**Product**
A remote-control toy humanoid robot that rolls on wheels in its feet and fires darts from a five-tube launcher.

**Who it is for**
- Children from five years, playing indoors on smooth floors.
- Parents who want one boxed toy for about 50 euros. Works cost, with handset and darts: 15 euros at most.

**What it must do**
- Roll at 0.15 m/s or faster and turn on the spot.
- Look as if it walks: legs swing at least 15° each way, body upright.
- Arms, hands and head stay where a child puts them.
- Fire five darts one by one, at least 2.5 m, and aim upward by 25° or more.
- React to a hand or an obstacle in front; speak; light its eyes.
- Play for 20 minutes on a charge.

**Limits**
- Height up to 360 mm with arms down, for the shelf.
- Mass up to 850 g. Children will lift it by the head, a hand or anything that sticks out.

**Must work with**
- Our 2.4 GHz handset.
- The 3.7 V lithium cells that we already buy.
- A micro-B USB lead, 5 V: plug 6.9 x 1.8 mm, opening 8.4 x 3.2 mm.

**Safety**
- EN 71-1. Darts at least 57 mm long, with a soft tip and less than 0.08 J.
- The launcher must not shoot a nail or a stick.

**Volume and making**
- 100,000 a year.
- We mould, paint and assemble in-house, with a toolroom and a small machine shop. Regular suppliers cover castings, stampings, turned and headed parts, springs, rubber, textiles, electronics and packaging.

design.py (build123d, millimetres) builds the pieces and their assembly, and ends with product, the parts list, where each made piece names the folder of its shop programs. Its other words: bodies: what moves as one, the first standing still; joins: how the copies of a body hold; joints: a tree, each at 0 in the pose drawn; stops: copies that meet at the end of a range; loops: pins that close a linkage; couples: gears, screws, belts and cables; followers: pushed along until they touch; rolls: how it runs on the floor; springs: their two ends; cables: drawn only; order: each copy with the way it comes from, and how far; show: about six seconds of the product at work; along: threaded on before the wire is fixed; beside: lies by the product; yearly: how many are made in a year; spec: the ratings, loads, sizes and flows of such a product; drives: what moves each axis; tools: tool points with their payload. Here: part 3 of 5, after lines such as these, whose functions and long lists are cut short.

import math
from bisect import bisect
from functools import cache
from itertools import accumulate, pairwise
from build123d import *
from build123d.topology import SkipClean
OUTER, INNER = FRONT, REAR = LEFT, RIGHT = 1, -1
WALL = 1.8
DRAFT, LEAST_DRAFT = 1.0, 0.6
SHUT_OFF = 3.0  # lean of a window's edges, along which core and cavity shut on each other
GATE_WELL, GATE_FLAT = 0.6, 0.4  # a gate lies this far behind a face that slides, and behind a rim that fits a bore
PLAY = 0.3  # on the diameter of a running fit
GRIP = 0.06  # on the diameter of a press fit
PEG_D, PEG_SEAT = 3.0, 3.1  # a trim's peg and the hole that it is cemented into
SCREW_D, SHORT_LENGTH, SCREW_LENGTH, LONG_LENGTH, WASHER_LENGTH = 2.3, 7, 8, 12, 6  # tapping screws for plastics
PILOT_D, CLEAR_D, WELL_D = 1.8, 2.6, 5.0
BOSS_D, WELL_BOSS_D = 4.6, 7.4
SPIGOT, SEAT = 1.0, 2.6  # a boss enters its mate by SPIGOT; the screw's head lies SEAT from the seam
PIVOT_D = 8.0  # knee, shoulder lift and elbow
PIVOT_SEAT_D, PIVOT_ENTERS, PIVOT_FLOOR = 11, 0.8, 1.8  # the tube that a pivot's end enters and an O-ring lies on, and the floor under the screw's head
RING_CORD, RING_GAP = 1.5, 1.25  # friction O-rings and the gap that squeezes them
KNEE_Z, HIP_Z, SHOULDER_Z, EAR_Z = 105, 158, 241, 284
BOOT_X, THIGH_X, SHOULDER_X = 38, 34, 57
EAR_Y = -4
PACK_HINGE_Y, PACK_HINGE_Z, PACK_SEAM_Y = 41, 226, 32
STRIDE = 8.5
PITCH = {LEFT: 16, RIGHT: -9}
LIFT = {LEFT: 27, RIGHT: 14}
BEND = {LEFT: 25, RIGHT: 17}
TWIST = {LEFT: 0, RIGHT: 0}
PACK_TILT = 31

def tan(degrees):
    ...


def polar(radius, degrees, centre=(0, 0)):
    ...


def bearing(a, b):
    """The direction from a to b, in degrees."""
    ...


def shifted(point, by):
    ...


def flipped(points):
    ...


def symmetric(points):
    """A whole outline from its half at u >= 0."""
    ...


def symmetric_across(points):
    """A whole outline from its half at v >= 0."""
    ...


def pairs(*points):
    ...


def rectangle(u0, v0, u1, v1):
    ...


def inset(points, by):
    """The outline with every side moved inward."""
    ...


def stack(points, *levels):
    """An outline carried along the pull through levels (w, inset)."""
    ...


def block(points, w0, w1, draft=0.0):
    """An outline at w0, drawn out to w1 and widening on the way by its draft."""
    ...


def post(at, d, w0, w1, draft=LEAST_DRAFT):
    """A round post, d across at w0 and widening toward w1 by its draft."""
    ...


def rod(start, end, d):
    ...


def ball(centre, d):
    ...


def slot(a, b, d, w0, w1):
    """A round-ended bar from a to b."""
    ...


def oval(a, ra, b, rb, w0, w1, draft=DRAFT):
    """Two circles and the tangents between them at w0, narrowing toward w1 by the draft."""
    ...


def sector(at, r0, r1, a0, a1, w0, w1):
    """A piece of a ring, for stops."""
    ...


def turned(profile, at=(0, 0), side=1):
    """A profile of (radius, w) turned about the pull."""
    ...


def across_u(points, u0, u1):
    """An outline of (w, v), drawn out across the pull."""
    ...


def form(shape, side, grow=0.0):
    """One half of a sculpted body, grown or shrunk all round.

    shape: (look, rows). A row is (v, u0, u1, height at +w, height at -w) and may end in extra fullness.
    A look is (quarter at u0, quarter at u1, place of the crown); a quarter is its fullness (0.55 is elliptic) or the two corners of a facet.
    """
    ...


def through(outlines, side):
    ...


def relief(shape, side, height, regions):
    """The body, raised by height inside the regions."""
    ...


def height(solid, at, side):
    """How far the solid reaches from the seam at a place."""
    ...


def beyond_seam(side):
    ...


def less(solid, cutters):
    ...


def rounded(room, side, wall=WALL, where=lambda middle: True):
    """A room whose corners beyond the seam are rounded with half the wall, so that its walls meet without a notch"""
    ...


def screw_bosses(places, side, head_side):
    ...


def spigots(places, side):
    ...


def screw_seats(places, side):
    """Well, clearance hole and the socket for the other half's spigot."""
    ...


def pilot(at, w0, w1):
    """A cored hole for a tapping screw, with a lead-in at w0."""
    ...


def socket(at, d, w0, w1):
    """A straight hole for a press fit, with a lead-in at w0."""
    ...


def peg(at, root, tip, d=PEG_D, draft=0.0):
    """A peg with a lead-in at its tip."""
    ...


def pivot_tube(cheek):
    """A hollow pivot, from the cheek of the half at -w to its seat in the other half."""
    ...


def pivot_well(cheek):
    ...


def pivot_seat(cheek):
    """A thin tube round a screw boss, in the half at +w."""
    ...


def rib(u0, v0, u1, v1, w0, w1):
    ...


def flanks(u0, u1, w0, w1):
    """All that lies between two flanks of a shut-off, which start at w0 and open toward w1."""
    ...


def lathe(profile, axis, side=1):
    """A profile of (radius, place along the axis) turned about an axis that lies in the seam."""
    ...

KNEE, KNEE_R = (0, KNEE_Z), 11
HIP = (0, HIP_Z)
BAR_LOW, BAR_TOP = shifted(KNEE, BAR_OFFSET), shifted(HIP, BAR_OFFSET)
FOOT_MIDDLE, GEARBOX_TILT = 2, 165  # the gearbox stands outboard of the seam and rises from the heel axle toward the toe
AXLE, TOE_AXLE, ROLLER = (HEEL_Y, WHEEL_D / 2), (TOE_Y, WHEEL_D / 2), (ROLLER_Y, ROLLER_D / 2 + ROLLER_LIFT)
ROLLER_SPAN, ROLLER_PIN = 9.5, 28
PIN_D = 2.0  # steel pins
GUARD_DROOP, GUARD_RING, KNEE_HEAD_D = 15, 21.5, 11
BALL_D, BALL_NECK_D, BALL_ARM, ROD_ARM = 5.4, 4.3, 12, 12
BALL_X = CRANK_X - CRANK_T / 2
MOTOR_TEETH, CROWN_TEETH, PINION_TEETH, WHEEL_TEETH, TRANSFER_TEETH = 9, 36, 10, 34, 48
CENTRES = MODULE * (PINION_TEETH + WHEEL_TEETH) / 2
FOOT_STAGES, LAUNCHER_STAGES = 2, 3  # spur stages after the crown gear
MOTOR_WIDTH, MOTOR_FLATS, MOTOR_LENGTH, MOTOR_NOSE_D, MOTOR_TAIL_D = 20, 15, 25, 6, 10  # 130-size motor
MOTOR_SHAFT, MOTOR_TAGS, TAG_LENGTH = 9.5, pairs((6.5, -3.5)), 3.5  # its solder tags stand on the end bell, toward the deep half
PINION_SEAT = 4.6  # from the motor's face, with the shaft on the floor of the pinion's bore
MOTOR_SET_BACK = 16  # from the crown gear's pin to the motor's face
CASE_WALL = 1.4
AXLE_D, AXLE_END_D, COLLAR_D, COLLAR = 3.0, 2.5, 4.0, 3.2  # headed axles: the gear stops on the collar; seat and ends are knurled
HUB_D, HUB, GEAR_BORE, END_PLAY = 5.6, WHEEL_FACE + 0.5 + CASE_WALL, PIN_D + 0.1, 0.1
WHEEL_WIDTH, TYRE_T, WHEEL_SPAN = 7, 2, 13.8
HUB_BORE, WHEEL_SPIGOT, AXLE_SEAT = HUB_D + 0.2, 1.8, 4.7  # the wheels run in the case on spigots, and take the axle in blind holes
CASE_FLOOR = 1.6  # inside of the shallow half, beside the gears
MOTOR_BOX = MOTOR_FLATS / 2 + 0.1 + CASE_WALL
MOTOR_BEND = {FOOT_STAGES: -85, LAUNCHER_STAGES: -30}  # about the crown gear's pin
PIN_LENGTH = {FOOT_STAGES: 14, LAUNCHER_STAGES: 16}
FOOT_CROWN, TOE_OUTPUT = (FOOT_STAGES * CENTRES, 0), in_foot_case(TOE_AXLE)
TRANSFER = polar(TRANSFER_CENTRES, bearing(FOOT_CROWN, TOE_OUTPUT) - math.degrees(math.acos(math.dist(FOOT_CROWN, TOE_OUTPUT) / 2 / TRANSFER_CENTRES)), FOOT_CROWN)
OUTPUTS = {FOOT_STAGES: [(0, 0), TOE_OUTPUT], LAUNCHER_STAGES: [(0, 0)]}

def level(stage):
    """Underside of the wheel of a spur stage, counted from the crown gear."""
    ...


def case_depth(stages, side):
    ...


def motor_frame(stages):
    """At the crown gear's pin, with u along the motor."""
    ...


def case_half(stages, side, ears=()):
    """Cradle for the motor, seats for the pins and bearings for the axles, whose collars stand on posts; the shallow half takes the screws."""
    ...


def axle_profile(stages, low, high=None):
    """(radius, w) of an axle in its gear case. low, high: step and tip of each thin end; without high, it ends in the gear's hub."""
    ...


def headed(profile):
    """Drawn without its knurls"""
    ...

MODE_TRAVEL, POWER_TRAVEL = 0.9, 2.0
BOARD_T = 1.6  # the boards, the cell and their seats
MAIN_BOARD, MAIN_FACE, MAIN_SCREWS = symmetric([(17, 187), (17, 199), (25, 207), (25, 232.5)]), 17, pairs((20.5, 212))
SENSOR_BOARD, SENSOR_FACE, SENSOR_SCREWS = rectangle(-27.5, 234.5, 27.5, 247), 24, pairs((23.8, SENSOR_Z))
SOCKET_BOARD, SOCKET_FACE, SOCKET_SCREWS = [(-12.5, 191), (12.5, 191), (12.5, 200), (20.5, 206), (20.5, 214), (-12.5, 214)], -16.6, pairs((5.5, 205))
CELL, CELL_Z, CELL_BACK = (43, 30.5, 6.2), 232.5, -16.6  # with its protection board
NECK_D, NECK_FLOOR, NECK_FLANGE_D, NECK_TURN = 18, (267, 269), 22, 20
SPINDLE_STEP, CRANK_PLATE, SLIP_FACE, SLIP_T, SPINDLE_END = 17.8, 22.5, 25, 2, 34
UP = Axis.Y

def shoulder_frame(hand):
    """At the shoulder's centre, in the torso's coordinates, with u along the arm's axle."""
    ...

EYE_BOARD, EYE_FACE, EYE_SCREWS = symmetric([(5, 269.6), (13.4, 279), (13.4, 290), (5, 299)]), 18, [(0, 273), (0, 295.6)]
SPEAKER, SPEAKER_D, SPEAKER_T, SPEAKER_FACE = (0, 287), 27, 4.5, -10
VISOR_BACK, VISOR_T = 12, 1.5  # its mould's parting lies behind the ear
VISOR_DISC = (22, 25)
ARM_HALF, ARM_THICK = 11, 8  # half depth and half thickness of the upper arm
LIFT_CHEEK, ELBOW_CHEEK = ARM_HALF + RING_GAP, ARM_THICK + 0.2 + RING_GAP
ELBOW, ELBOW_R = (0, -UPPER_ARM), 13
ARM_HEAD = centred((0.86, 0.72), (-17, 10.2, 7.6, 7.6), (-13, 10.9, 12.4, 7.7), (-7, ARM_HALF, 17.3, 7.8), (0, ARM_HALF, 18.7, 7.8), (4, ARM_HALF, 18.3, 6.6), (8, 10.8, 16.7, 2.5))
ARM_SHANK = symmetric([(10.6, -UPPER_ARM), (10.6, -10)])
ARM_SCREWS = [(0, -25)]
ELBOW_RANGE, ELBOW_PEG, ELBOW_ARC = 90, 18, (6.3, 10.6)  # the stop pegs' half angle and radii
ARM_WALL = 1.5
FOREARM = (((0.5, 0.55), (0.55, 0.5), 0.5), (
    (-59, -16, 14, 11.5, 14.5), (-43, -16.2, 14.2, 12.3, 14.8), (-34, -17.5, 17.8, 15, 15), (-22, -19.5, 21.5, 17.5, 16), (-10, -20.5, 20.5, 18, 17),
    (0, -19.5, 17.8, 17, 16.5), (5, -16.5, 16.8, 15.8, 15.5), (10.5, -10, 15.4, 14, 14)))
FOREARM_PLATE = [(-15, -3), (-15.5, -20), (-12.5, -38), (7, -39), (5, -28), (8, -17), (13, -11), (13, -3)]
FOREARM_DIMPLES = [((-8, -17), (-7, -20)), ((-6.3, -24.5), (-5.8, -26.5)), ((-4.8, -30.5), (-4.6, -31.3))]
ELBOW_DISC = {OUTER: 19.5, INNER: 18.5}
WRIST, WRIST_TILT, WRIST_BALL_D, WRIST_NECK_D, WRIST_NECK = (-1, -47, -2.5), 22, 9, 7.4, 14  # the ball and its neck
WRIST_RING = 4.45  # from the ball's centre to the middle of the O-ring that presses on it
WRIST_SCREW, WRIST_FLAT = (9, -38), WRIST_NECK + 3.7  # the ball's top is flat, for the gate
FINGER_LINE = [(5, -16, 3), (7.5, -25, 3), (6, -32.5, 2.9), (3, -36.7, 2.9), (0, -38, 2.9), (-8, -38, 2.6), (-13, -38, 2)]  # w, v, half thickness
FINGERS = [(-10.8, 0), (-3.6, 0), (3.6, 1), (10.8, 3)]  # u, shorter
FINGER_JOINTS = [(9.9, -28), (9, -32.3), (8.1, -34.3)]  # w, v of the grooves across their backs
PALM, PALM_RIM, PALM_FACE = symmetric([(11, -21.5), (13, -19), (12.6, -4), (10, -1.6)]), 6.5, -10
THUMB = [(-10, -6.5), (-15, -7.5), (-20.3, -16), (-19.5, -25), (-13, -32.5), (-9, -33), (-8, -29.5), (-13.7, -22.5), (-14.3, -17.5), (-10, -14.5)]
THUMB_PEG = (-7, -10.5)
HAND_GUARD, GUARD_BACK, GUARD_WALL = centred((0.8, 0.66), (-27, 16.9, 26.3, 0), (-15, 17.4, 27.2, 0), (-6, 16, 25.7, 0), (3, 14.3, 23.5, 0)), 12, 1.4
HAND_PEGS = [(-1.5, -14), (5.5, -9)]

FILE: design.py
def upper_arm_bodies(side, sink=0.0):
    shank = stack(inset(ARM_SHANK, sink), (-side * (1.3 + sink), 0), (side * (5.5 - sink * 0.6), 0.15), (side * (ARM_THICK - sink), 2.6 - sink * 0.4))
    barrel = turned([(0, -1.2 - sink), (ELBOW_R - sink, -1.2 - sink), (ELBOW_R - sink - 0.2, ARM_THICK - 0.6 - sink), (ELBOW_R - sink - 1, ARM_THICK + 0.2 - sink), (0, ARM_THICK + 0.2 - sink)], ELBOW, side)
    return [form(ARM_HEAD, side, -sink), shank, barrel]


def lift_bore():
    return rod((-14, 0, 0), (14, 0, 0), PIVOT_D + PLAY)


def lift_seats(side):
    """A flat face on each flank for its friction ring, inside the shoulder's ball"""
    reach = PIVOT_SEAT_D / 2 + 0.5
    return (rod((-14, 0, 0), (14, 0, 0), PIVOT_SEAT_D) & rib(-ARM_HALF, -reach, ARM_HALF, reach, side * reach, -side * 0.5)).solid()


def upper_arm_half(side):
    with BuildPart() as arm:
        add(upper_arm_bodies(side))
        add(lift_seats(side))
        if side == OUTER:
            add([rod((u, -14, ARM_THICK - 0.5), (u, end, ARM_THICK - 0.5), d) for u in (-3.6, 3.6) for end, d in ((-24, 2.6), (-33, 2))])  # two sham rams
        for room in upper_arm_bodies(side, ARM_WALL):
            add(less(rounded(room, side, ARM_WALL), screw_bosses(ARM_SCREWS, side, INNER)), mode=Mode.SUBTRACT)
        sweep = ELBOW_RANGE / 2 + ELBOW_PEG
        add([beyond_seam(side), lift_bore(), post(ELBOW, PIVOT_D + PLAY, 0, 12 * side, 0), sector(ELBOW, ELBOW_ARC[0] - 0.3, ELBOW_ARC[1] + 0.3, 270 - sweep, 270 + sweep, 4 * side, 10 * side)], mode=Mode.SUBTRACT)
        if side == OUTER:
            add(spigots(ARM_SCREWS, side))
            add(pilot(ARM_SCREWS[0], -SPIGOT, 6.7), mode=Mode.SUBTRACT)
        else:
            add(screw_seats(ARM_SCREWS, side), mode=Mode.SUBTRACT)
    return arm.part


def make_upper_arm_outer():
    return upper_arm_half(OUTER)


def make_upper_arm_inner():
    return upper_arm_half(INNER)


def wrist_frame():
    """In the middle of the cuff's mouth, with v along the wrist's axis."""
    return Location(WRIST, (WRIST_TILT, 0, 0))


def wrist_centre():
    return (wrist_frame() * Location((0, WRIST_NECK, 0))).position


def wrist_neck(grow=0.0):
    """(radius, v) of the hand's neck, where it tapers to the ball."""
    return [(WRIST_NECK_D / 2 + grow, 8), (2.9 + grow, 10.5), (2.9 + grow, WRIST_NECK - 1), (0, WRIST_NECK - 1)]


def elbow_disc(side, sink=0.0):
    top, edge = ELBOW_DISC[side] - sink, 14.6 - sink
    face = [(edge - 2.2, top - 1), (edge - 3.6, top), (0, top + 0.3)] if side == OUTER or sink else [(edge - 3, top - 1.2), (8, top - 1), (7, top), (0, top)]
    return turned([(0, 4 - sink), (edge, 4 - sink), (edge - 0.4, top - 4), *face], side=side)


def forearm_rooms(side, wall):
    return [form(FOREARM, side, -wall), elbow_disc(side, wall)]


def forearm_openings(side):
    """The elbow's slot, the cuff's slanting mouth and the notch for the wrist."""
    elbow = block([(-30, -16), (-10, -16), (8, 1.5), (11.3, 6.5), (11.3, 25), (-30, 25)], side * (ARM_THICK + 1.1), -2 * side, SHUT_OFF)
    mouth = wrist_frame() * block(rectangle(-30, -20, 30, 0), -30, 30)
    u, v, half = WRIST[0], WRIST[1] + 6.5, (WRIST_NECK_D + PLAY) / 2
    reach = WRIST[2] + 6.5 * tan(WRIST_TILT) + side * 0.55
    return [elbow, mouth, rod((u, v - 2, reach), (u, v + 2, reach), WRIST_NECK_D + PLAY), block(rectangle(u - half, v - 2, u + half, v + 2), reach, reach - 3 * side)]


def forearm_half(side):
    """Both screws go in from the inner side; the lower one closes two cups on the wrist's ball, and squeezes the O-ring in the outer cup."""
    centre, cheek, middle = wrist_centre(), ELBOW_CHEEK, 270 + ELBOW_RANGE / 2
    cup = (centre.X, centre.Y)
    cuff = across_u([(-3 * side, -36 + 1.6 * (side > 0)), (22 * side, -36 - 12 * (side > 0) - 0.4), (22 * side, -60), (-3 * side, -60)], -25, 25)
    peg_foot = block([polar(r, middle + turn) for r, turn in ((4.6, -ELBOW_PEG - 3), (11.2, -ELBOW_PEG - 1), (11.2, ELBOW_PEG + 1), (4.6, ELBOW_PEG + 3))], side * (cheek + 0.3), 25 * side, LEAST_DRAFT)
    pivot = pivot_seat(cheek) if side == OUTER else [post((0, 0), PIVOT_SEAT_D, -cheek, -25, DRAFT)]
    inside = [*screw_bosses([WRIST_SCREW], side, INNER), *pivot, peg_foot, post(cup, 8.4, -3 * side, 25 * side),
              rib(-25, WRIST[1] + 5.9, 25, WRIST[1] + 7.1, -3 * side, 25 * side)]
    with BuildPart() as arm:
        add(form(FOREARM, side))
        add(relief(FOREARM, side, 1.7, [cuff]))
        if side == OUTER:
            add(relief(FOREARM, side, 1.1, less(through([FOREARM_PLATE], side)[0], [slot(a, b, 2.8, -5, 80) for a, b in FOREARM_DIMPLES])))
        add(elbow_disc(side))
        for room in forearm_rooms(side, WALL):
            add(less(room, inside), mode=Mode.SUBTRACT)
        between_cups = post(cup, 9.2, centre.Z + 2.2 * side, -4 * side, 0)
        neck_way = wrist_frame() * lathe([(0, 8), *wrist_neck(0.25)], UP)
        add([beyond_seam(side), *forearm_openings(side), between_cups, neck_way, ball(centre, WRIST_BALL_D + 0.2), post(cup, 3.2, centre.Z, side * 13, -DRAFT)], mode=Mode.SUBTRACT)
        add(sector((0, 0), *ELBOW_ARC, middle - ELBOW_PEG, middle + ELBOW_PEG, side * (ARM_THICK - 1.4), side * (cheek + 0.6)))
        add(post(polar(sum(ELBOW_ARC) / 2, middle), 2.6, 0, side * (ELBOW_DISC[side] - WALL - 0.6), -DRAFT), mode=Mode.SUBTRACT)  # cores the stop peg
        if side == OUTER:
            add(spigots([WRIST_SCREW], side))
            ring_seat = post(cup, HINGE_PIN_D + 2 * RING_CORD + 0.2, centre.Z + WRIST_RING + RING_GAP / 2, centre.Z)
            add([pilot((0, 0), cheek + PIVOT_ENTERS, 17.5), pilot(WRIST_SCREW, -SPIGOT, 8), ring_seat], mode=Mode.SUBTRACT)
        else:
            add(pivot_tube(cheek))
            add([pivot_well(cheek), *screw_seats([WRIST_SCREW], side)], mode=Mode.SUBTRACT)
    return arm.part


@cache
def make_left_forearm_outer():
    return forearm_half(OUTER)


@cache
def make_left_forearm_inner():
    return forearm_half(INNER)


def make_right_forearm_outer():
    return mirror(make_left_forearm_outer(), Plane.XY)


def make_right_forearm_inner():
    return mirror(make_left_forearm_inner(), Plane.XY)


def finger(u, shorter):
    """Faceted joints, curled toward the palm."""
    line, rings = [(w - shorter * min(w, 0) / 13, v, half) for w, v, half in FINGER_LINE], []
    for k, (w, v, half) in enumerate(line):
        a, b = (line[k - 1], line[min(k + 1, len(line) - 1)]) if k else ((w, v + 1), (w - 0.05, v))
        out = Vector(0, b[0] - a[0], a[1] - b[1]).normalized() * half if w > 0 else Vector(0, -half, 0)
        wide = 3.95 - (3 - half) * 0.25
        rings.append(Wire.make_polygon([Vector(u + wide * s, v, w) + out * t for s, t in ((1, 0), (0.85, 0.65), (0.5, 1), (-0.5, 1), (-0.85, 0.65), (-1, 0), (-0.8, -0.7), (-0.4, -1), (0.4, -1), (0.8, -0.7))]))
    return Solid.make_loft(rings, ruled=True)


def palm_pocket(wall=2.4):
    return block(inset(PALM, wall), PALM_RIM + 6, PALM_FACE + wall + 0.6, -DRAFT * 2)

@cache
def make_left_hand():
    """The palm is cored out under the guard; the ball on top turns in the forearm."""
    stem = lathe([(0, -2.5), (7, -2.5), (6.5, -0.5), (WRIST_NECK_D / 2, -0.3), *wrist_neck()], UP)
    with BuildPart() as hand:
        add(stack(PALM, (PALM_RIM, 0), (PALM_FACE + 2, 0.4), (PALM_FACE, 2)))
        add([stem, ball((0, WRIST_NECK, 0), WRIST_BALL_D)])
        split(bisect_by=Plane.XZ.offset(-WRIST_FLAT), keep=Keep.TOP)
        for place in FINGERS:
            add(finger(*place))
        add([across_u([(w + 2, v + 0.9), (w - 0.8, v + 0.25), (w - 0.8, v - 0.25), (w + 2, v - 0.9)], -18, 18) for w, v in FINGER_JOINTS], mode=Mode.SUBTRACT)
        add(less(palm_pocket(), [post(at, 5.4, PALM_RIM - 0.5, -12, DRAFT) for at in HAND_PEGS]), mode=Mode.SUBTRACT)
        add([*(post(at, PEG_SEAT, 8, 2.2, 0) for at in HAND_PEGS), post(THUMB_PEG, PEG_SEAT, -12, -5.5, 0), *(post((0, WRIST_NECK), 2.8, 0, w, 2) for w in (6, -6))], mode=Mode.SUBTRACT)
    return hand.part


def make_right_hand():
    return mirror(make_left_hand(), Plane.XY)


def make_thumb():
    """Its u is the hand's w; both hands share it."""
    with BuildPart() as thumb:
        add(stack(THUMB, (-3.8, 1.5), (-2.3, 0.06), (0, 0), (2.3, 0.06), (3.8, 1.5)))
        add([slot(THUMB[outer], THUMB[inner], 0.9, side * 3.3, side * 5) for outer, inner in ((2, 8), (3, 7)) for side in (1, -1)], mode=Mode.SUBTRACT)  # its joints
        add(rod((PALM_FACE - 1, THUMB_PEG[1], 0), (PALM_FACE + 3.6, THUMB_PEG[1], 0), PEG_D))
    return thumb.part


def hand_guard_openings():
    """In the guard's own mould, whose parting lies GUARD_BACK behind the wrist."""
    back = GUARD_BACK
    knuckles = [(back + 8, -22.3), (40, -22.3 - (32 - back) * tan(SHUT_OFF)), (40, -35), (-5, -35)]
    front = [(-5, -8), (1, -8), (back - 8, -12), (back - 2, -13), (back + 4, -21), *knuckles]
    rear = [(-5, 8), (back + 2.5, 8), (back + 4.5, -21), *knuckles]
    return [across_u(front, -25, 0), across_u(rear, 0, 25), across_u([(-5, 0.1), (40, 0.1 - 45 * tan(SHUT_OFF)), (40, 9), (-5, 9)], -25, 25), beyond_seam(1)]


@cache
def make_left_hand_guard():
    ovals = [slot((u, -7.5), (u * 1.12, -14.5), 2.8, 15, 40) for u in (-9.6, -3.2, 3.2, 9.6)]
    with BuildPart() as guard:
        add(form(HAND_GUARD, 1))
        add(relief(HAND_GUARD, 1, 1.0, ovals))
        add(form(HAND_GUARD, 1, -GUARD_WALL), mode=Mode.SUBTRACT)
        for opening in hand_guard_openings():
            add(opening, mode=Mode.SUBTRACT)
        add([turned([(0, GUARD_BACK + 2.6), (1.1, GUARD_BACK + 2.6), (PEG_D / 2, GUARD_BACK + 3), (PEG_D / 2, GUARD_BACK + PALM_RIM - 0.5), (2, GUARD_BACK + PALM_RIM - 0.5), (2.1, top), (0, top)], at)
             for at in HAND_PEGS for top in [height(form(HAND_GUARD, 1), at, 1) - 0.8]])
    return guard.part


def make_right_hand_guard():
    return mirror(make_left_hand_guard(), Plane.XY)


# ================================================================ pack and launcher: u points left, v up from the hinge, w forward along the tubes
PACK = symmetric([(18, 5.6), (35.5, 19.5), (35.5, 28), (21, 49)])
PACK_LEVELS = {FRONT: ((6.5, 0.2), (9.6, 1.6)), REAR: ((-11, 0.4), (-20, 7))}
PACK_BULGE = symmetric([(15, 10), (26, 18), (26, 26), (17, 34)])
PACK_RIDGES = [[(16.5, 48), (17, 50.3), (21.7, 50.3), (24.3, 46.5), (21.5, 46)], [(-14.6, 48), (-15.3, 50.2), (-21.8, 58.4), (-24.5, 56.5), (-20, 48)]]
TONGUE_MARKS, TONGUE_WELL = pairs((12, 3)), (0, 3)  # the well in the middle is shallow and takes no screw
DRUM, DRUM_R, BARREL_R, MUZZLE, DRUM_BACK = (-47, 63), 21, 19.2, 41, -20.4
TRAIN, ARM_WIDTH = 308, 28.6  # direction of the gear train and of the launcher's arm round it
DRUM_LUGS, LUG_HALF = [polar(22.4, angle, DRUM) for angle in (90, 255)], 3.7
PACK_SCREWS = [(0, 44.8), *pairs((29, 20.8)), *DRUM_LUGS]  # the top screw stands a little high, to pass the motor
CORD_D, CORD_END = 3.4, (28.5, 37.5)
HINGE_W, HINGE_PIN_D, HINGE_PIN, TONGUE_X = PACK_SEAM_Y - PACK_HINGE_Y, 3, 43, 18.2
CHEEK_X, BRACKET_SEAT, HINGE_GRIP = TONGUE_X + 0.2, 21.8, 0.04
HINGE_GLAND, HINGE_GLAND_D, KNUCKLE_X = 14.2, 5.4, 12.5  # floor and bore of the glands, each of which squeezes two O-rings onto the pin
HINGE_RINGS = (15.1, 17)
TUBES, TUBE_CIRCLE, TUBE_D, TUBE_BORE, TUBE_TIP = 5, 10.3, 8.4, 5.4, 48
TUBE_FACE_R = BARREL_R - WALL - 0.45  # the face's rim lies behind the muzzle's lip
TUBE_GATE_R = TUBE_FACE_R - GATE_FLAT  # to the hollow in it that carries the gate
TUBE_ANGLES = [270 + k * 360 / TUBES for k in range(TUBES)]
CASE_W = -1.5  # the rest of the launcher
FLANGE_W, FLANGE_R = CASE_W + CASE_FLOOR + CASE_WALL, 18.2  # of the gear case; the dart springs stand on it
PLATE_BACK, PLATE_FRONT, PLATE_R = 21.3, 25.55, 17.1
PLATE_GATE_R = PLATE_R - GATE_FLAT  # to the flat on its rim that carries the gate
LATCH_W, LATCH_T, LATCH_LIFT = 23, 2.4, 1.5
LATCH_HOLE, LATCH_HOLE_D = TUBE_CIRCLE - 1.4, 4.9  # its outer edge stands 1.1 deep in the dart's neck
LATCH_END, LATCH_WIDTH, LATCH_SEAT = 12.6, 7.1, 16.1
LATCH_PEG = 1.5  # the length of the spring's peg, whose tip carries the gate and stops 0.5 short of the seat
CAM_R, CAM_DWELL, CAM_RAMP = 3.6, 3, 28  # the lobe's angles run ahead of its dropping edge
STAR_W, STAR_T, STAR_R, STAR_DWELL, STAR_RAMP = 21, 1.6, (3.9, 5), 8, 32
STAR_LAG, CAM_PARK, COUNTER_ANGLE = 7, TUBE_ANGLES[0] + 23, TUBE_ANGLES[0] + 180 / TUBES  # a tooth's edge passes the switch STAR_LAG after the lobe's has passed a latch
CAM_SEAT = 26.5  # floor of the cam's bore
CAM_WELL, CAM_BEARING = STAR_W - 0.6, 1.5  # floor of the cam's well, which rises as the nylon swells, and its thickness
COUNTER_W, COUNTER_BACK, COUNTER_T = 21.5, 20.8, 3.2  # the counting switch: its plunger's axis, its underside and its thickness
PLUNGER_D, STEM_D, PLUNGER_HEAD, PLUNGER_STROKE = 6.4, 4.2, (19.3, PLATE_BACK), 11.3
SCREW_CIRCLE = 14.7
COUNTER_LEAD = polar(SCREW_CIRCLE, COUNTER_ANGLE)
BLOCK_SCREWS, PLATE_SCREWS = ([polar(SCREW_CIRCLE, angle) for angle in angles] for angles in ((19, 162), (90, 233)))
DART_D, DART_NECK_D, DART_TAIL, DART_COLLAR_D, DART_COLLAR, DART_CUP, DART_LENGTH = 4.3, 2, 12, 5, 47.5, 53, 63  # places are measured from the tail
CUP_D, CUP_SLEEVE_D, CUP_DEPTH, CUP_LIP = 10, 6.4, 2, 0.6
DARTS, DART_ROW = 5, (88, 12, -20)  # they lie on the floor by the left foot: x of the first, their spacing, y of their tails


def hinge_bore(v, w, d):
    return rod((-CHEEK_X - 4, v, w), (CHEEK_X + 4, v, w), d)


def hinge_gland(hand, reach=CHEEK_X + 4):
    """The pin's bore in one knuckle of the tongue, its gland and the gland's lead-in."""
    bore, gland = (HINGE_PIN_D + 0.15) / 2, HINGE_GLAND_D / 2
    profile = [(0, KNUCKLE_X - 1), (bore, KNUCKLE_X - 1), (bore, HINGE_GLAND), (gland, HINGE_GLAND), (gland, TONGUE_X - 0.5), (gland + 0.3, TONGUE_X - 0.1), (gland + 0.3, reach), (0, reach)]
    return lathe(profile, Axis((0, 0, HINGE_W), (hand, 0, 0)))


def launcher_case_frame():
    """In the pack's coordinates; the case's deep half lies to the rear."""
    return Location((*DRUM, CASE_W), (0, 0, TRAIN)) * Rotation(180, 0, 0)


def in_case(point):
    """A place round the drum's axis, as the gear case has it."""
    return tuple((launcher_case_frame().inverse() * Location((*shifted(DRUM, point), 0))).position)[:2]


def pack_bodies(side, sink=0.0):
    """Pack, launcher arm and drum; sunk, they are the rooms inside."""
    def shell(outline, levels):
        return stack(inset(outline, sink), (-side * (1 + sink), 0), *((w - side * sink * share, by) for (w, by), share in zip(levels, (0.5, 1))))

    along, half = LAUNCHER_STAGES * CENTRES, ARM_WIDTH / 2
    arm = [shifted(DRUM, Vector(u, v).rotate(Axis.Z, TRAIN)) for u, v in symmetric_across([(0, half), (along + 8, half), (along + 14.4, 7)])]
    bodies = [shell(PACK, PACK_LEVELS[side]), shell(arm, ((6, 0.1), (9.2, 2.5)) if side == FRONT else ((-17.6, 0.25), (DRUM_BACK + 0.2, 1.8)))]
    r, barrel = DRUM_R - sink, BARREL_R - sink
    if side == FRONT:
        mouth = [(barrel - 0.3, MUZZLE - 1.5), (barrel - 0.9, MUZZLE - 1.5), (barrel - 0.9, MUZZLE + 2), (0, MUZZLE + 2)] if sink else [(barrel - 0.3, MUZZLE - 0.5), (barrel - 0.8, MUZZLE), (0, MUZZLE)]
        return [*bodies, turned([(0, -1.2 - sink), (r, -1.2 - sink), (r - 0.4, 16.5 - sink / 2), (barrel, 19 - sink / 2), *mouth], DRUM)]
    tongue = stack(inset(rectangle(-TONGUE_X, -4, TONGUE_X, 11), sink), (1.1 + sink, 0), (HINGE_W - 2, 0.15), (HINGE_W - 5 + sink, 1.6))
    back = DRUM_BACK + sink
    cap = [(17.5 - sink, back), (12.5 - sink, back - 1), (11.5 - sink, back - 3), (7, back - 3.4), (0, back - 3.6)]
    return [*bodies, turned([(0, 1.2 + sink), (r, 1.2 + sink), (r - 0.7, back + 2), (r - 2, back), *cap], DRUM), shell(PACK_BULGE, ((-19, 0.3), (-25.5, 4.4))), tongue]


def cord_notch():
    """The cord's end is cemented into the seam."""
    return rod((CORD_END[0] - 3, CORD_END[1] - 2, 0), (CORD_END[0] + 3, CORD_END[1] + 2, 0), CORD_D + 0.2)


def pack_half(side, outside, inside):
    lug_end = 9 if side == FRONT else DRUM_BACK + 1.5
    panel = turned([(18.5, -1), (DRUM_R + 1, -1), (DRUM_R + 0.6, 24 if side == FRONT else 9), (18.5, 26 if side == FRONT else 10)], DRUM, side)
    with BuildPart() as pack:
        add(pack_bodies(side))
        add([stack(rectangle(u - LUG_HALF, v - LUG_HALF, u + LUG_HALF, v + LUG_HALF), (-side * 0.8, 0), (lug_end - side, 0.25), (lug_end, 0.7)) for u, v in DRUM_LUGS])
        add(panel & block([DRUM, polar(30, 165, DRUM), polar(30, 205, DRUM)], -2 * side, 30 * side, -LEAST_DRAFT))
        add([stack(ridge, (-side * 0.9, 0), (PACK_LEVELS[side][0][0] - side, 0.2), (PACK_LEVELS[side][0][0] + side * 0.4, 1.1)) for ridge in PACK_RIDGES])
        add(outside)
        for room in pack_bodies(side, WALL):  # the muzzle's lip stays square, as the seat of the tube block
            add(less(rounded(room, side, where=lambda middle: middle.Z < MUZZLE - 2), [*inside, *screw_bosses(PACK_SCREWS, side, REAR)]), mode=Mode.SUBTRACT)
        add([beyond_seam(side), cord_notch()], mode=Mode.SUBTRACT)
    return pack.part


def make_pack_front():
    ribs = [rod((*polar(BARREL_R - 0.2, a, DRUM), 18), (*polar(BARREL_R - 0.6, a, DRUM), 37), 2.2) for a in (45, 90, 135, 225)]
    with BuildPart() as pack:
        add(pack_half(FRONT, ribs, []))
        add(spigots(PACK_SCREWS, FRONT))
        add([pilot(at, -SPIGOT, 7) for at in PACK_SCREWS], mode=Mode.SUBTRACT)
        add([Location((*DRUM, 0), (0, 0, angle)) * rib(DRUM_R - 0.4, -1.6, DRUM_R + 3, 1.6, 20, 30) for angle in (174, 196)], mode=Mode.SUBTRACT)  # notches in the side panel
    return pack.part


def lip_shadow():
    """The tongue's underside in front of its lip, which the core forms."""
    tip = polar(7.5, 270 - PACK_TILT, (HINGE_W, 0))
    outline = [tip, polar(4.3, 270 - PACK_TILT, (HINGE_W, 0)), (1, -3.45), (1, tip[1] - (1 - tip[0]) * tan(SHUT_OFF))]
    return (across_u(outline, -17, 17) & flanks(-15, 15, tip[0] - 0.1, 2)).solid()


def make_pack_rear():
    """Its open tongue carries the hinge and lets the leads in, with a lip that meets the bracket; posts hold the gear case forward."""
    teeth = [Location((*DRUM, 0), (0, 0, a)) * stack(rectangle(12, -1.3, 17.2, 1.3), (DRUM_BACK + 0.3, 0), (DRUM_BACK - 2.6, 0.35)) for a in range(0, 360, 24)]
    lip = across_u([polar(r, 270 - PACK_TILT - turn, (HINGE_W, 0)) for r, turn in ((3.5, 0), (7.5, 0), (7.5, 17), (3.5, 45))], -15, 15)
    spots = [(launcher_case_frame() * place).position for place in (Location((-2, 6.5, 0)), Location((-2, -6.5, 0)), motor_frame(LAUNCHER_STAGES) * Location((32, 0, 0)))]
    depths = [case_depth(LAUNCHER_STAGES, 1)] * 2 + [MOTOR_BOX]
    posts = [post((spot.X, spot.Y), 3, CASE_W - depth, -26) for spot, depth in zip(spots, depths)]
    knuckles = [rib(min(s * KNUCKLE_X, s * 20), -5, max(s * KNUCKLE_X, s * 20), 4, HINGE_W + 4, -16) for s in (1, -1)]
    rings = [turned([(17.7, DRUM_BACK + 0.3), (18.9, DRUM_BACK + 0.3), (18.7, DRUM_BACK - 1), (17.9, DRUM_BACK - 1)], DRUM),
             turned([(0, 22.5), (6.9, 22.5), (6.6, 24.6), (4.3, 24.8), (4, 26), (0, 26)], DRUM, REAR)]
    face = HINGE_W - 5
    marks = [post(TONGUE_WELL, WELL_D - 0.6, face + 0.9, face - 1), *(turned([(1.1, face - 1), (1.3, face + 0.3), (1.8, face + 0.3), (2, face - 1)], at) for at in TONGUE_MARKS)]
    with BuildPart() as pack:
        add(pack_half(REAR, [*teeth, lip, *rings], [*posts, *knuckles]))
        add(marks, mode=Mode.SUBTRACT)
        add([*screw_seats(PACK_SCREWS, REAR), post(DRUM, CORD_D + 0.2, -19, -30, 0), hinge_gland(LEFT), hinge_gland(RIGHT), lip_shadow()], mode=Mode.SUBTRACT)
    return pack.part


def make_tube_block():
    """Five tubes on one face; their rear ends and ribs cover the latches, springs and switch, and two posts reach back to the gear case."""
    face, rear = MUZZLE - 1.5, PLATE_FRONT
    tube = [(DART_D / 2 + 0.2, rear), (TUBE_D / 2 - 0.2, rear), (TUBE_D / 2, face - 1), (TUBE_D / 2, face), (TUBE_D / 2 - 0.1, TUBE_TIP - 0.3), (TUBE_D / 2 - 0.4, TUBE_TIP),
            (TUBE_BORE / 2 + 0.5, TUBE_TIP), (TUBE_BORE / 2, TUBE_TIP - 0.6)]
    covers = [*((angle, TUBE_CIRCLE + 3.3, rear) for angle in TUBE_ANGLES), (COUNTER_ANGLE, COUNTER[0] + 0.8, COUNTER_BACK + COUNTER_T + END_PLAY)]
    with BuildPart() as tubes:
        with BuildSketch(Plane.XY.offset(face - 1.6)):
            Circle(TUBE_FACE_R)
            with PolarLocations(TUBE_CIRCLE, TUBES, TUBE_ANGLES[0]):
                Circle(TUBE_D / 2 - 0.5, mode=Mode.SUBTRACT)
        extrude(amount=1.6)
        add(sector((0, 0), TUBE_GATE_R, BARREL_R, TUBE_ANGLES[0] - 10, TUBE_ANGLES[0] + 10, face - 2, MUZZLE), mode=Mode.SUBTRACT)
        add([turned(tube, polar(TUBE_CIRCLE, angle)) for angle in TUBE_ANGLES])
        add([Rotation(0, 0, angle) * rib(start, -0.5, LATCH_SEAT + 0.1, 0.5, foot, face - 1) for angle, start, foot in covers])
        add([post(at, BOSS_D - 0.6, FLANGE_W, face - 1, 0.5) for at in BLOCK_SCREWS])
        add([pilot(at, FLANGE_W, FLANGE_W + 8) for at in BLOCK_SCREWS], mode=Mode.SUBTRACT)
    return tubes.part


def latch_outline(play=0.0):
    """Half the latch, from the root of its nose; the slanted shoulders are its stop."""
    half = LATCH_WIDTH / 2 + play
    return [(5.35, 1.2), (5.35 + (half - 1.2) * 0.87, half), (LATCH_END + (LATCH_LIFT + 0.2) * bool(play), half)]


def counter_pocket():
    """For the switch, its plunger and its lead."""
    (start, length, width), well, over = COUNTER, COUNTER_BACK, PLATE_FRONT + 1
    return [rib(start - 0.05, -width / 2 - 0.05, start + length + 0.05, width / 2 + 0.05, well - 0.05, over), rib(4, -0.62, start + 1, 0.62, well + 0.1, over),
            rib(SCREW_CIRCLE - 1.2, -0.95, PLATE_R + 1, 0.95, well - 2.1, over)]


def cam_well():
    return post((0, 0), 2 * (CAM_R + LATCH_LIFT + 0.25), CAM_WELL, PLATE_FRONT + 1)


def make_latch_plate():
    """Behind, a sleeve for each plunger and its spring; in front, a channel for each latch round the well for the cam, and a pocket for the switch"""
    floor, hub, over, sleeve = LATCH_W - 0.1, CAM_WELL - CAM_BEARING, PLATE_FRONT + 1, PLUNGER_D + 0.25
    spring = LATCH_SPRING["outer"] / 2 + 0.15
    channel = block(symmetric_across([(4, 1.2), *latch_outline(0.12), (LATCH_END + LATCH_LIFT + 0.2, spring), (LATCH_SEAT, spring)]), floor, over, LEAST_DRAFT)
    lead_in = stack(rectangle(LATCH_SEAT - 1, -spring + 0.4, LATCH_SEAT - 0.1, spring - 0.4), (PLATE_FRONT - 0.7, 0), (PLATE_FRONT + 0.1, -0.35))
    with BuildPart() as plate:
        add([post((0, 0), 2 * PLATE_R, PLATE_BACK, PLATE_FRONT, -LEAST_DRAFT), post((0, 0), 15, PLATE_BACK, hub, -LEAST_DRAFT)])
        add(rib(-6, PLATE_GATE_R, 6, PLATE_R + 1, PLATE_BACK - 0.1, over), mode=Mode.SUBTRACT)
        add(Rotation(0, 0, COUNTER_ANGLE) * rib(6, -2.6, PLATE_R - 0.6, 2.6, COUNTER_BACK - 1.4, PLATE_BACK + 0.5))
        add([post(polar(TUBE_CIRCLE, angle), sleeve + 2.6, FLANGE_W, PLATE_BACK + 0.3) for angle in TUBE_ANGLES])
        add([post(at, BOSS_D - 0.6, FLANGE_W, PLATE_BACK + 0.3) for at in PLATE_SCREWS])
        add([cam_well(), socket((0, 0), AXLE_D + 0.15, hub, over), *(Rotation(0, 0, COUNTER_ANGLE) * cutter for cutter in counter_pocket())], mode=Mode.SUBTRACT)
        for angle in TUBE_ANGLES:
            tube = polar(TUBE_CIRCLE, angle)
            add([Rotation(0, 0, angle) * channel, Rotation(0, 0, angle) * lead_in, post(tube, sleeve, PLATE_BACK, FLANGE_W - 1), post(tube, DART_D + 0.4, PLATE_BACK - 1, floor + 0.5, 0)], mode=Mode.SUBTRACT)
        add([oval(polar(13.2, angle + 180 / TUBES), 2.5, polar(10, angle + 180 / TUBES), 0.9, over, floor) for angle in TUBE_ANGLES[1:]], mode=Mode.SUBTRACT)  # cored out between the channels
        add([*(pilot(at, FLANGE_W, FLANGE_W + 8) for at in PLATE_SCREWS), *(oval(at, BOSS_D / 2 + 0.2, [1.3 * value for value in at], BOSS_D / 2 + 0.2, over, PLATE_BACK - 0.5) for at in BLOCK_SCREWS)], mode=Mode.SUBTRACT)
    return plate.part.clean()


def make_latch():
    """The dart's round tail pushes it aside, and its spring then holds the edge of its hole in the dart's neck until the cam lifts its nose.

    What has no such neck can't be latched, so the plunger pushes it out again"""
    front, middle, tip = LATCH_W + LATCH_T, LATCH_W + LATCH_T / 2, CAM_R + 0.05
    with BuildPart() as latch:
        with BuildSketch(Plane.XY.offset(LATCH_W)):
            Polygon(*symmetric_across([(tip + 0.5, 0.5), (5.35, 0.72), *latch_outline()])[::-1], align=None)
            with Locations((tip + 0.5, 0)):
                Circle(0.5)
            with Locations((LATCH_HOLE, 0)):
                Circle(LATCH_HOLE_D / 2, mode=Mode.SUBTRACT)
        extrude(amount=LATCH_T)
        add(Solid.make_cone(1.7, 3, 1.6, Plane((LATCH_HOLE + 0.55, 0, front - 1.5))), mode=Mode.SUBTRACT)
        add(Location((LATCH_END, 0, middle)) * Rotation(0, 90, 0) * peg((0, 0), -0.1, LATCH_PEG, LATCH_SPRING["outer"] - 2 * LATCH_SPRING["wire"]))  # the spring is pushed on first
    return latch.part.clean()


def make_plunger():
    """A dart pushes it back, and is latched 1 before the stem meets the flange; it lies along u"""
    (back, face), tail = PLUNGER_HEAD, FLANGE_W + PLUNGER_STROKE
    with BuildPart() as plunger:
        with BuildSketch():
            Polygon((tail, 0), (tail, STEM_D / 2 - 0.5), (tail + 1, STEM_D / 2), (back, STEM_D / 2), (back, PLUNGER_D / 2), (face - 0.3, PLUNGER_D / 2), (face, PLUNGER_D / 2 - 0.3), (face, 0), align=None)
        revolve(axis=Axis.X)
    return plunger.part


def ratchet(low, high, edges, dwell, ramp):
    """An outline with a tooth at each of the angles: going round, it steps up there, dwells, and runs down a ramp."""
    lines = []
    for edge, following in pairwise([*edges, edges[0] + 360]):
        top, foot = edge + dwell, edge + dwell + ramp
        lines += [Edge.make_line(polar(low, edge), polar(high, edge)), Edge.make_three_point_arc(*(polar(high, a) for a in (edge, (edge + top) / 2, top))),
                  Edge.make_three_point_arc(polar(high, top), polar((low + high) / 2, (top + foot) / 2), polar(low, foot)),
                  Edge.make_three_point_arc(*(polar(low, a) for a in (foot, (foot + following) / 2, following)))]
    return Face(Wire(lines))


def make_trip_cam():
    """It turns one way. The lobe lifts one latch, and all five are home from 8 to 38 degrees after its edge has passed.

    At 13 degrees the switch drops off a tooth of the star and the motor is braked; it runs on by about 10"""
    first = COUNTER_ANGLE - TUBE_ANGLES[0] - STAR_LAG
    with BuildPart() as cam:
        extrude(Location((0, 0, STAR_W)) * ratchet(*STAR_R, [first + k * 360 / TUBES for k in range(TUBES)], STAR_DWELL, STAR_RAMP), amount=STAR_T, dir=(0, 0, 1))
        extrude(Location((0, 0, STAR_W + STAR_T)) * ratchet(CAM_R, CAM_R + 0.05 + LATCH_LIFT, [0], CAM_DWELL, CAM_RAMP), amount=LATCH_W + LATCH_T - STAR_W - STAR_T, dir=(0, 0, 1))
        add(post((0, 0), 5, LATCH_W + LATCH_T, CAM_SEAT + 1.2, -DRAFT))
        add(socket((0, 0), AXLE_END_D - GRIP, STAR_W, CAM_SEAT), mode=Mode.SUBTRACT)
    return cam.part.clean()


def cam_shaft_profile():
    return axle_profile(LAUNCHER_STAGES, (CASE_W - STAR_W + 0.1, CASE_W - CAM_SEAT))


def make_cam_shaft():
    return headed(cam_shaft_profile())


def make_launcher_case_deep():
    """A cap over the bearing keeps the cam shaft in."""
    depth = case_depth(LAUNCHER_STAGES, 1)
    with BuildPart() as case:
        add([case_half(LAUNCHER_STAGES, 1), post((0, 0), HUB_D + 2.6, depth + 1.5, depth - 0.5)])
        add(socket((0, 0), HUB_BORE, depth - CASE_WALL, depth + 0.3), mode=Mode.SUBTRACT)
    return case.part.clean()


def make_launcher_case_shallow():
    """Its flange shuts the dart springs in."""
    with BuildPart() as case:
        with BuildSketch(Plane.XY.offset(-CASE_FLOOR)):
            Circle(FLANGE_R)
            Circle(AXLE_D, mode=Mode.SUBTRACT)
        extrude(amount=-CASE_WALL)
        add(case_half(LAUNCHER_STAGES, -1))
        with Locations(*(in_case(at) for at in (*BLOCK_SCREWS, *PLATE_SCREWS))):
            Cylinder(CLEAR_D / 2, 10, mode=Mode.SUBTRACT)
    return case.part.clean()


def dart_shaft_profile():
    """(radius, place) from the neck on; the grooved end keys the cup."""
    r, neck, collar = DART_D / 2, DART_NECK_D / 2, DART_COLLAR_D / 2
    key = [(collar, DART_CUP), (1.1, DART_CUP), (1.1, DART_CUP + 3), (1.9, DART_CUP + 3), (1.9, DART_CUP + 4.5), (1.1, DART_CUP + 5.5), (0, DART_CUP + 5.5)]
    return [(r, DART_TAIL), (neck, DART_TAIL), (neck, DART_TAIL + 2), (r, DART_TAIL + 4), (r, DART_COLLAR), (collar, DART_COLLAR + 0.4), *key]


def make_dart():
    """A round tail, and the neck for the latch; it lies along u."""
    r = DART_D / 2
    with BuildPart() as dart:
        with BuildSketch():
            with BuildLine():
                Polyline((r, r), *((along, radius) for radius, along in dart_shaft_profile()), (0, 0))
                TangentArc((0, 0), (r, r), tangent=(0, 1))
            make_face()
        revolve(axis=Axis.X)
    return dart.part


def make_suction_cup():
    """Moulded over the dart's end, from the dart's collar on; it lies along w."""
    sleeve, rim, top = CUP_SLEEVE_D / 2, CUP_D / 2, DART_LENGTH - DART_CUP
    key = [(radius, along - DART_CUP) for radius, along in dart_shaft_profile()[-6:]]
    with BuildPart() as cup:
        with BuildSketch(Plane.XZ):
            with BuildLine():
                Polyline((rim - CUP_LIP, top), (rim - 0.1, top), (rim, top - CUP_LIP), (sleeve + 0.1, top - 3), (sleeve, 0), *key, (0, top - CUP_DEPTH))
                TangentArc((0, top - CUP_DEPTH), (rim - CUP_LIP, top), tangent=(1, 0))
            make_face()
        revolve(axis=Axis.Z)
    return cup.part


# ================================================================ bought parts, springs and boards
TACT, LATCHING = (3.5, 5), (5.8, 10)  # heights of a switch's case and of its plunger
TACT_PRELOAD = 0.4  # of its 1.3 of travel; it keeps the button from rattling
COUNTER_TRAVEL = (-0.2, 1.5)  # from the star's valleys; its teeth lift it by 1.1
COUNTER = (9.6, 6.3, 3)  # the counting switch: from the drum's axis, length, width
WASHER_HEAD_D = 8
SLIP_SPRING = {"wire": 1.1, "outer": 8.6, "active_coils": 3, "free_length": 10.5, "fitted_length": SPINDLE_END - SLIP_FACE - SLIP_T}
DART_SPRING = {"wire": 0.5, "outer": 5.8, "active_coils": 8, "free_length": 19, "fitted_length": round(PLUNGER_HEAD[0] - FLANGE_W, 2)}  # 6.2 N and 35 mJ when latched
LATCH_SPRING = {"wire": 0.18, "outer": 2.4, "active_coils": 6, "free_length": 6.6, "fitted_length": round(LATCH_SEAT - LATCH_END, 2)}  # 0.5 N at rest and 0.75 N when lifted
MAIN_PLUGS = {"cell": (-19.5, 228), "back": (0, 193.6), "head": (-3.2, 230), "sensors": (6, 230),
              "left motor": (10, 191), "right motor": (-12.2, 191)}  # all on the back of the board
SENSOR_PLUG, CHARGER_PLUG, EYE_PLUG, SPEAKER_PLUG = (8, 237.2), (-7.6, 193.4), (-5, 289), (6, 289)


def tapping_screw(length, flange=0):
    r, head = SCREW_D / 2, 2.2
    rim = [(flange / 2, 0), (flange / 2, 0.6), (head, 0.6)] if flange else [(head, 0)]
    with BuildPart() as screw:
        with BuildSketch(Plane.XZ):
            Polygon((0, -length), (0.23, -length), (r, 1.84 - length), (r, 0), *rim, (head, 1.1), (1.45, 1.9), (0, 1.9), align=None)
        revolve(axis=Axis.Z)
        with Locations((0, 0, 1.9)):
            Box(2.4, 0.5, 1.8, mode=Mode.SUBTRACT)
            Box(0.5, 2.4, 1.8, mode=Mode.SUBTRACT)
    return screw.part.clean()


def make_screw():
    return tapping_screw(SCREW_LENGTH)


def make_short_screw():
    return tapping_screw(SHORT_LENGTH)


def make_long_screw():
    return tapping_screw(LONG_LENGTH)


def make_washer_head_screw():
    return tapping_screw(WASHER_LENGTH, WASHER_HEAD_D)


def steel_pin(d, length):
    with BuildPart() as pin:
        Cylinder(d / 2, length, align=(Align.CENTER, Align.CENTER, Align.MIN))
        chamfer(pin.edges().filter_by(GeomType.CIRCLE), d / 10)
    return pin.part


def make_foot_gear_pin():
    return steel_pin(PIN_D, PIN_LENGTH[FOOT_STAGES])


def make_launcher_gear_pin():
    return steel_pin(PIN_D, PIN_LENGTH[LAUNCHER_STAGES])


def make_roller_pin():
    return steel_pin(PIN_D, ROLLER_PIN)


def make_hinge_pin():
    return steel_pin(HINGE_PIN_D, HINGE_PIN)


def o_ring(bore):
    with BuildPart() as ring:
        Torus((bore + RING_CORD) / 2, RING_CORD / 2)
    return ring.part


def make_friction_ring():
    return o_ring(PIVOT_D)


def make_hinge_ring():
    return o_ring(HINGE_PIN_D)


def make_neck_ring():
    return o_ring(NECK_D)


def coil(sizes):
    with BuildPart() as spring:
        with BuildSketch():
            Circle(sizes["outer"] / 2)
            Circle(sizes["outer"] / 2 - sizes["wire"], mode=Mode.SUBTRACT)
        extrude(amount=sizes["fitted_length"])
    return spring.part


def make_slip_spring():
    return coil(SLIP_SPRING)


def make_dart_spring():
    return coil(DART_SPRING)


def make_latch_spring():
    return coil(LATCH_SPRING)


def make_motor():
    with BuildPart() as motor:
        with BuildSketch():
            Circle(MOTOR_WIDTH / 2)
            Rectangle(MOTOR_WIDTH, MOTOR_FLATS, mode=Mode.INTERSECT)
        extrude(amount=-MOTOR_LENGTH)
        add([post((0, 0), MOTOR_NOSE_D, 0, 1.6, 0), post((0, 0), MOTOR_TAIL_D, -MOTOR_LENGTH, -MOTOR_LENGTH - 2, 0)])
        with Locations(*((u, -v, -MOTOR_LENGTH) for u, v in MOTOR_TAGS)):
            Box(0.4, 2, TAG_LENGTH, align=(Align.CENTER, Align.CENTER, Align.MAX))
    return motor.part


def make_motor_shaft():
    with BuildPart() as shaft:
        add(post((0, 0), PIN_D, 1.6, MOTOR_SHAFT, 0))
    return shaft.part


def box_part(wide, long, high, bore=0.0, floor=0.0):
    with BuildPart() as part:
        Box(wide, long, high, align=(Align.CENTER, Align.CENTER, Align.MIN))
        if bore:
            add(post((0, 0), bore, floor, high + 1, 0), mode=Mode.SUBTRACT)
    return part.part


def push_rod(d, w0, w1):
    with BuildPart() as plunger:
        add(post((0, 0), d, w0, w1, 0))
    return plunger.part


def make_mode_switch():
    return box_part(6, 6, TACT[0], 3.5, 1)


def make_mode_switch_plunger():
    return push_rod(3.4, 1 + MODE_TRAVEL, TACT[1] - TACT_PRELOAD)


def make_power_switch():
    return box_part(5.8, 5.8, LATCHING[0], 3.3, 1)


def make_power_switch_plunger():
    return push_rod(3.2, 1 + POWER_TRAVEL, LATCHING[1])


def make_counter_switch():
    """Its z points at the cam, and its plunger stands beside its middle."""
    with BuildPart() as switch:
        with Locations((0, COUNTER_BACK - COUNTER_W)):
            Box(COUNTER[2], COUNTER_T, COUNTER[1], align=(Align.CENTER, Align.MIN, Align.MIN))
        add(post((0, 0), 1.1, 1.5, COUNTER[1] + 1, 0), mode=Mode.SUBTRACT)
    return switch.part


def make_counter_plunger():
    tip = COUNTER[0] + COUNTER[1] - STAR_R[0]
    with BuildPart() as plunger:
        add([post((0, 0), 1, 1.5 + COUNTER_TRAVEL[1], tip - 0.5, 0), ball((0, 0, tip - 0.5), 1)])
    return plunger.part


def make_cell():
    with BuildPart() as cell:
        Box(*CELL, align=(Align.CENTER, Align.CENTER, Align.MIN))
        fillet(cell.edges().filter_by(Axis.X), 1.2)
    return cell.part


def make_speaker():
    with BuildPart() as speaker:
        add(turned([(0, 0.8), (SPEAKER_D / 2 - 1.5, 0.3), (SPEAKER_D / 2 - 1.5, 0), (SPEAKER_D / 2, 0), (SPEAKER_D / 2, 2), (8, 2.8), (8, SPEAKER_T), (0, SPEAKER_T)]))
    return speaker.part


def make_infrared_emitter():
    with BuildPart() as lamp:
        add([post((0, 0), 5.8, 0, 1, 0), post((0, 0), 5, 0, 6.1, 0), ball((0, 0, 6.1), 5)])
    return lamp.part


def make_infrared_receiver():
    with BuildPart() as receiver:
        add([box_part(6.4, 5, 3), ball((0, 0, 3), 4.4)])
    return receiver.part


def make_usb_socket():
    """Micro-B, upright."""
    with BuildPart() as socket:
        with BuildSketch():
            Polygon(*symmetric([(2.9, -1.2), (3.75, -0.2), (3.75, 1.25)]), align=None)
        extrude(amount=6.3)
        with BuildSketch(Plane.XY.offset(1.5)):
            Polygon(*symmetric([(2.75, -0.9), (3.45, -0.1), (3.45, 0.95)]), align=None)
            with Locations((0, 0.35)):
                Rectangle(5, 0.6, mode=Mode.SUBTRACT)
        extrude(amount=5, mode=Mode.SUBTRACT)
    return socket.part


def board(outline, holes):
    with BuildPart() as laminate:
        with BuildSketch():
            Polygon(*outline, align=None)
            with Locations(*holes):
                Circle(CLEAR_D / 2, mode=Mode.SUBTRACT)
        extrude(amount=BOARD_T)
    return laminate.part


def make_main_board():
    return board(MAIN_BOARD, MAIN_SCREWS)


def make_sensor_board():
    return board(SENSOR_BOARD, SENSOR_SCREWS)


def make_socket_board():
    return board(flipped(SOCKET_BOARD), SOCKET_SCREWS)  # it faces backward


def make_eye_board():
    return board(EYE_BOARD, EYE_SCREWS)


# ================================================================ where everything stands
HANDS = (LEFT, RIGHT)
SIDEWAYS, FACING, OVER = Location(Plane.YZ), Location(Plane.XZ), Rotation(180, 0, 0)
ALONG_U, ALONG_V = Rotation(0, 90, 0), Rotation(-90, 0, 0)
THIGH_LENGTH = HIP_Z - KNEE_Z


def at(point, w=0.0, angle=0.0):
    return Location((*point, w), (0, 0, angle))


def hinged(point, angle):
    """Turned about the pull, through a point."""
    return at(point, 0, angle) * at(point).inverse()

def outward(hand, w):
    """At w from the middle, with the pull pointing to that hand's side."""
    return at((0, 0), hand * w) * (OVER if hand == RIGHT else Location())


FLOOR = Location((0, 0, -THIGH_LENGTH * (1 - math.cos(math.radians(STRIDE)))))
TORSO_AT, PELVIS_AT = FLOOR * FACING, FLOOR * SIDEWAYS
SWING = {hand: -hand * STRIDE for hand in HANDS}
HIP_AT = {hand: PELVIS_AT * hinged(HIP, SWING[hand]) for hand in HANDS}
THIGH_AT = {hand: HIP_AT[hand] * at((0, 0), hand * THIGH_X) for hand in HANDS}
BAR_AT = {hand: PELVIS_AT * hinged(BAR_TOP, SWING[hand]) for hand in HANDS}
BOOT_AT = {hand: THIGH_AT[hand] * hinged(KNEE, -SWING[hand]) * at((0, 0), hand * (BOOT_X - THIGH_X)) for hand in HANDS}
GUARD_AT = {hand: BOOT_AT[hand] * at(KNEE, 0, GUARD_DROOP) * Rotation(0, -90, 0) for hand in HANDS}
ROLLERS_AT = {hand: BOOT_AT[hand] * at(ROLLER, hand * FOOT_MIDDLE) for hand in HANDS}
ROCKER_ANGLE = math.degrees(math.atan(BALL_ARM * math.sin(math.radians(STRIDE)) / BALL_X))
ROCKER_AT = TORSO_AT * at((0, HIP_Z), BALL_ARM, ROCKER_ANGLE)
PACK_AT = PELVIS_AT * hinged((PACK_HINGE_Y, PACK_HINGE_Z), -PACK_TILT) * SIDEWAYS.inverse() * FACING * at((0, PACK_HINGE_Z), -PACK_SEAM_Y)
DRUM_AT = PACK_AT * at(DRUM)
TUBE_AT = [DRUM_AT * at((0, 0), 0, angle) for angle in TUBE_ANGLES]
COUNTER_AT = DRUM_AT * at((0, 0), 0, COUNTER_ANGLE) * Location(Plane((COUNTER[0] + COUNTER[1], 0, COUNTER_W), (0, -1, 0), (-1, 0, 0)))
VISOR_AT = TORSO_AT * at((0, EAR_Z), -EAR_Y - VISOR_BACK)
EAR_AT = {hand: TORSO_AT * Location(Plane((hand * VISOR_DISC[1], EAR_Z, -EAR_Y), (0, 0, 1), (hand, 0, 0))) for hand in HANDS}

# the three gearboxes: left foot, right foot, launcher
STAGES = [FOOT_STAGES, FOOT_STAGES, LAUNCHER_STAGES]
CASE_AT = [*(BOOT_AT[hand] * at(AXLE, hand * FOOT_MIDDLE, GEARBOX_TILT) for hand in HANDS), PACK_AT * launcher_case_frame()]
SHAFT_ANGLE = [0, 0, TRAIN - CAM_PARK]


def meshed(centre, teeth, angle, mate, mate_teeth):
    """How the mate must be turned to mesh with a gear."""
    way = bearing(centre, mate)
    return way + 180 + (180 - (angle - way) * teeth) / mate_teeth


def gear_places(stages, angle):
    """Output gear, step gears, crown gear and motor pinion, turned so that their teeth mesh."""
    places = [at((0, 0), level(stages), angle)]
    for k in range(1, stages + 1):
        angle = meshed((0, 0), WHEEL_TEETH, angle, (CENTRES, 0), PINION_TEETH)
        places.append(at((CENTRES * k, 0), level(stages - k) if k < stages else 0, angle))
    roll = 90 + (180 + (angle - MOTOR_BEND[stages]) * CROWN_TEETH) / MOTOR_TEETH
    return places, motor_place(stages) * at((0, 0), PINION_SEAT, roll)


def toe_train():
    """Idler, transfer gear and the toe's output gear, from the step gear's pinion on."""
    train = [((CENTRES, 0), PINION_TEETH), (FOOT_CROWN, WHEEL_TEETH), (TRANSFER, TRANSFER_TEETH), (TOE_OUTPUT, WHEEL_TEETH)]
    angle, places = meshed((0, 0), WHEEL_TEETH, 0, *train[0]), []
    for gear, mate in pairwise(train):
        angle = meshed(*gear, angle, *mate)
        places.append(at(mate[0], level(FOOT_STAGES), angle))
    return places


def motor_place(stages):
    return motor_frame(stages) * Location(Plane((MOTOR_SET_BACK, 0, 0), (0, -1, 0), (-1, 0, 0)))


GEARS_AT = [[case * place for place in gear_places(stages, angle)[0]] for case, stages, angle in zip(CASE_AT, STAGES, SHAFT_ANGLE)]
PINION_AT = [case * gear_places(stages, angle)[1] for case, stages, angle in zip(CASE_AT, STAGES, SHAFT_ANGLE)]
MOTOR_AT = [case * motor_place(stages) for case, stages in zip(CASE_AT, STAGES)]
IDLER_AT, TRANSFER_AT, TOE_GEAR_AT = ([case * place for case in CASE_AT[:2]] for place in toe_train())
AXLES_AT = [case * at(centre) for centre in OUTPUTS[FOOT_STAGES] for case in CASE_AT[:2]]  # left and right heel, left and right toe
WHEELS_AT = [axle * outward(side, WHEEL_SPAN) for axle in AXLES_AT for side in (1, -1)]

# darts: each rests on its tail and on the rim of its cup
DART_LEAN = math.degrees(math.atan((CUP_D - DART_D) / 2 / (DART_LENGTH - CUP_LIP - DART_D / 2)))
DART_AT = [Location((DART_ROW[0] + k * DART_ROW[1], DART_ROW[2], DART_D / 2)) * Rotation(90 - DART_LEAN, 0, 0) * at((0, 0), -DART_D / 2) for k in range(DARTS)]

# arms
SOCKET_AT = {hand: TORSO_AT * shoulder_frame(hand) for hand in HANDS}
SHOULDER_AT = {hand: SOCKET_AT[hand] * Rotation(PITCH[hand], 0, 0) for hand in HANDS}
UPPER_AT = {hand: SHOULDER_AT[hand] * at((0, 0), 0, hand * LIFT[hand]) * Rotation(0, 90, 0) for hand in HANDS}
FOREARM_AT = {hand: UPPER_AT[hand] * at(ELBOW, 0, -BEND[hand]) for hand in HANDS}
HAND_AT = {hand: FOREARM_AT[hand] * Location((*WRIST[:2], hand * WRIST[2]), (hand * WRIST_TILT, 0, 0)) * Rotation(0, hand * TWIST[hand], 0) for hand in HANDS}
WRIST_AT = {hand: FOREARM_AT[hand] * at(tuple(wrist_centre())[:2], hand * wrist_centre().Z) for hand in HANDS}
HALF_TURN = {LEFT: Location(), RIGHT: Rotation(0, 180, 0)}  # for the pieces that both sides share


def inward(hand, frame):
    """On a shoulder's axis, with w pointing into the torso and u forward."""
    return frame * Location(Plane((0, 0, 0), (0, 0, 1), (-hand, 0, 0)))


def crank_place(hand, angle):
    return inward(hand, SOCKET_AT[hand] * Rotation(angle, 0, 0))
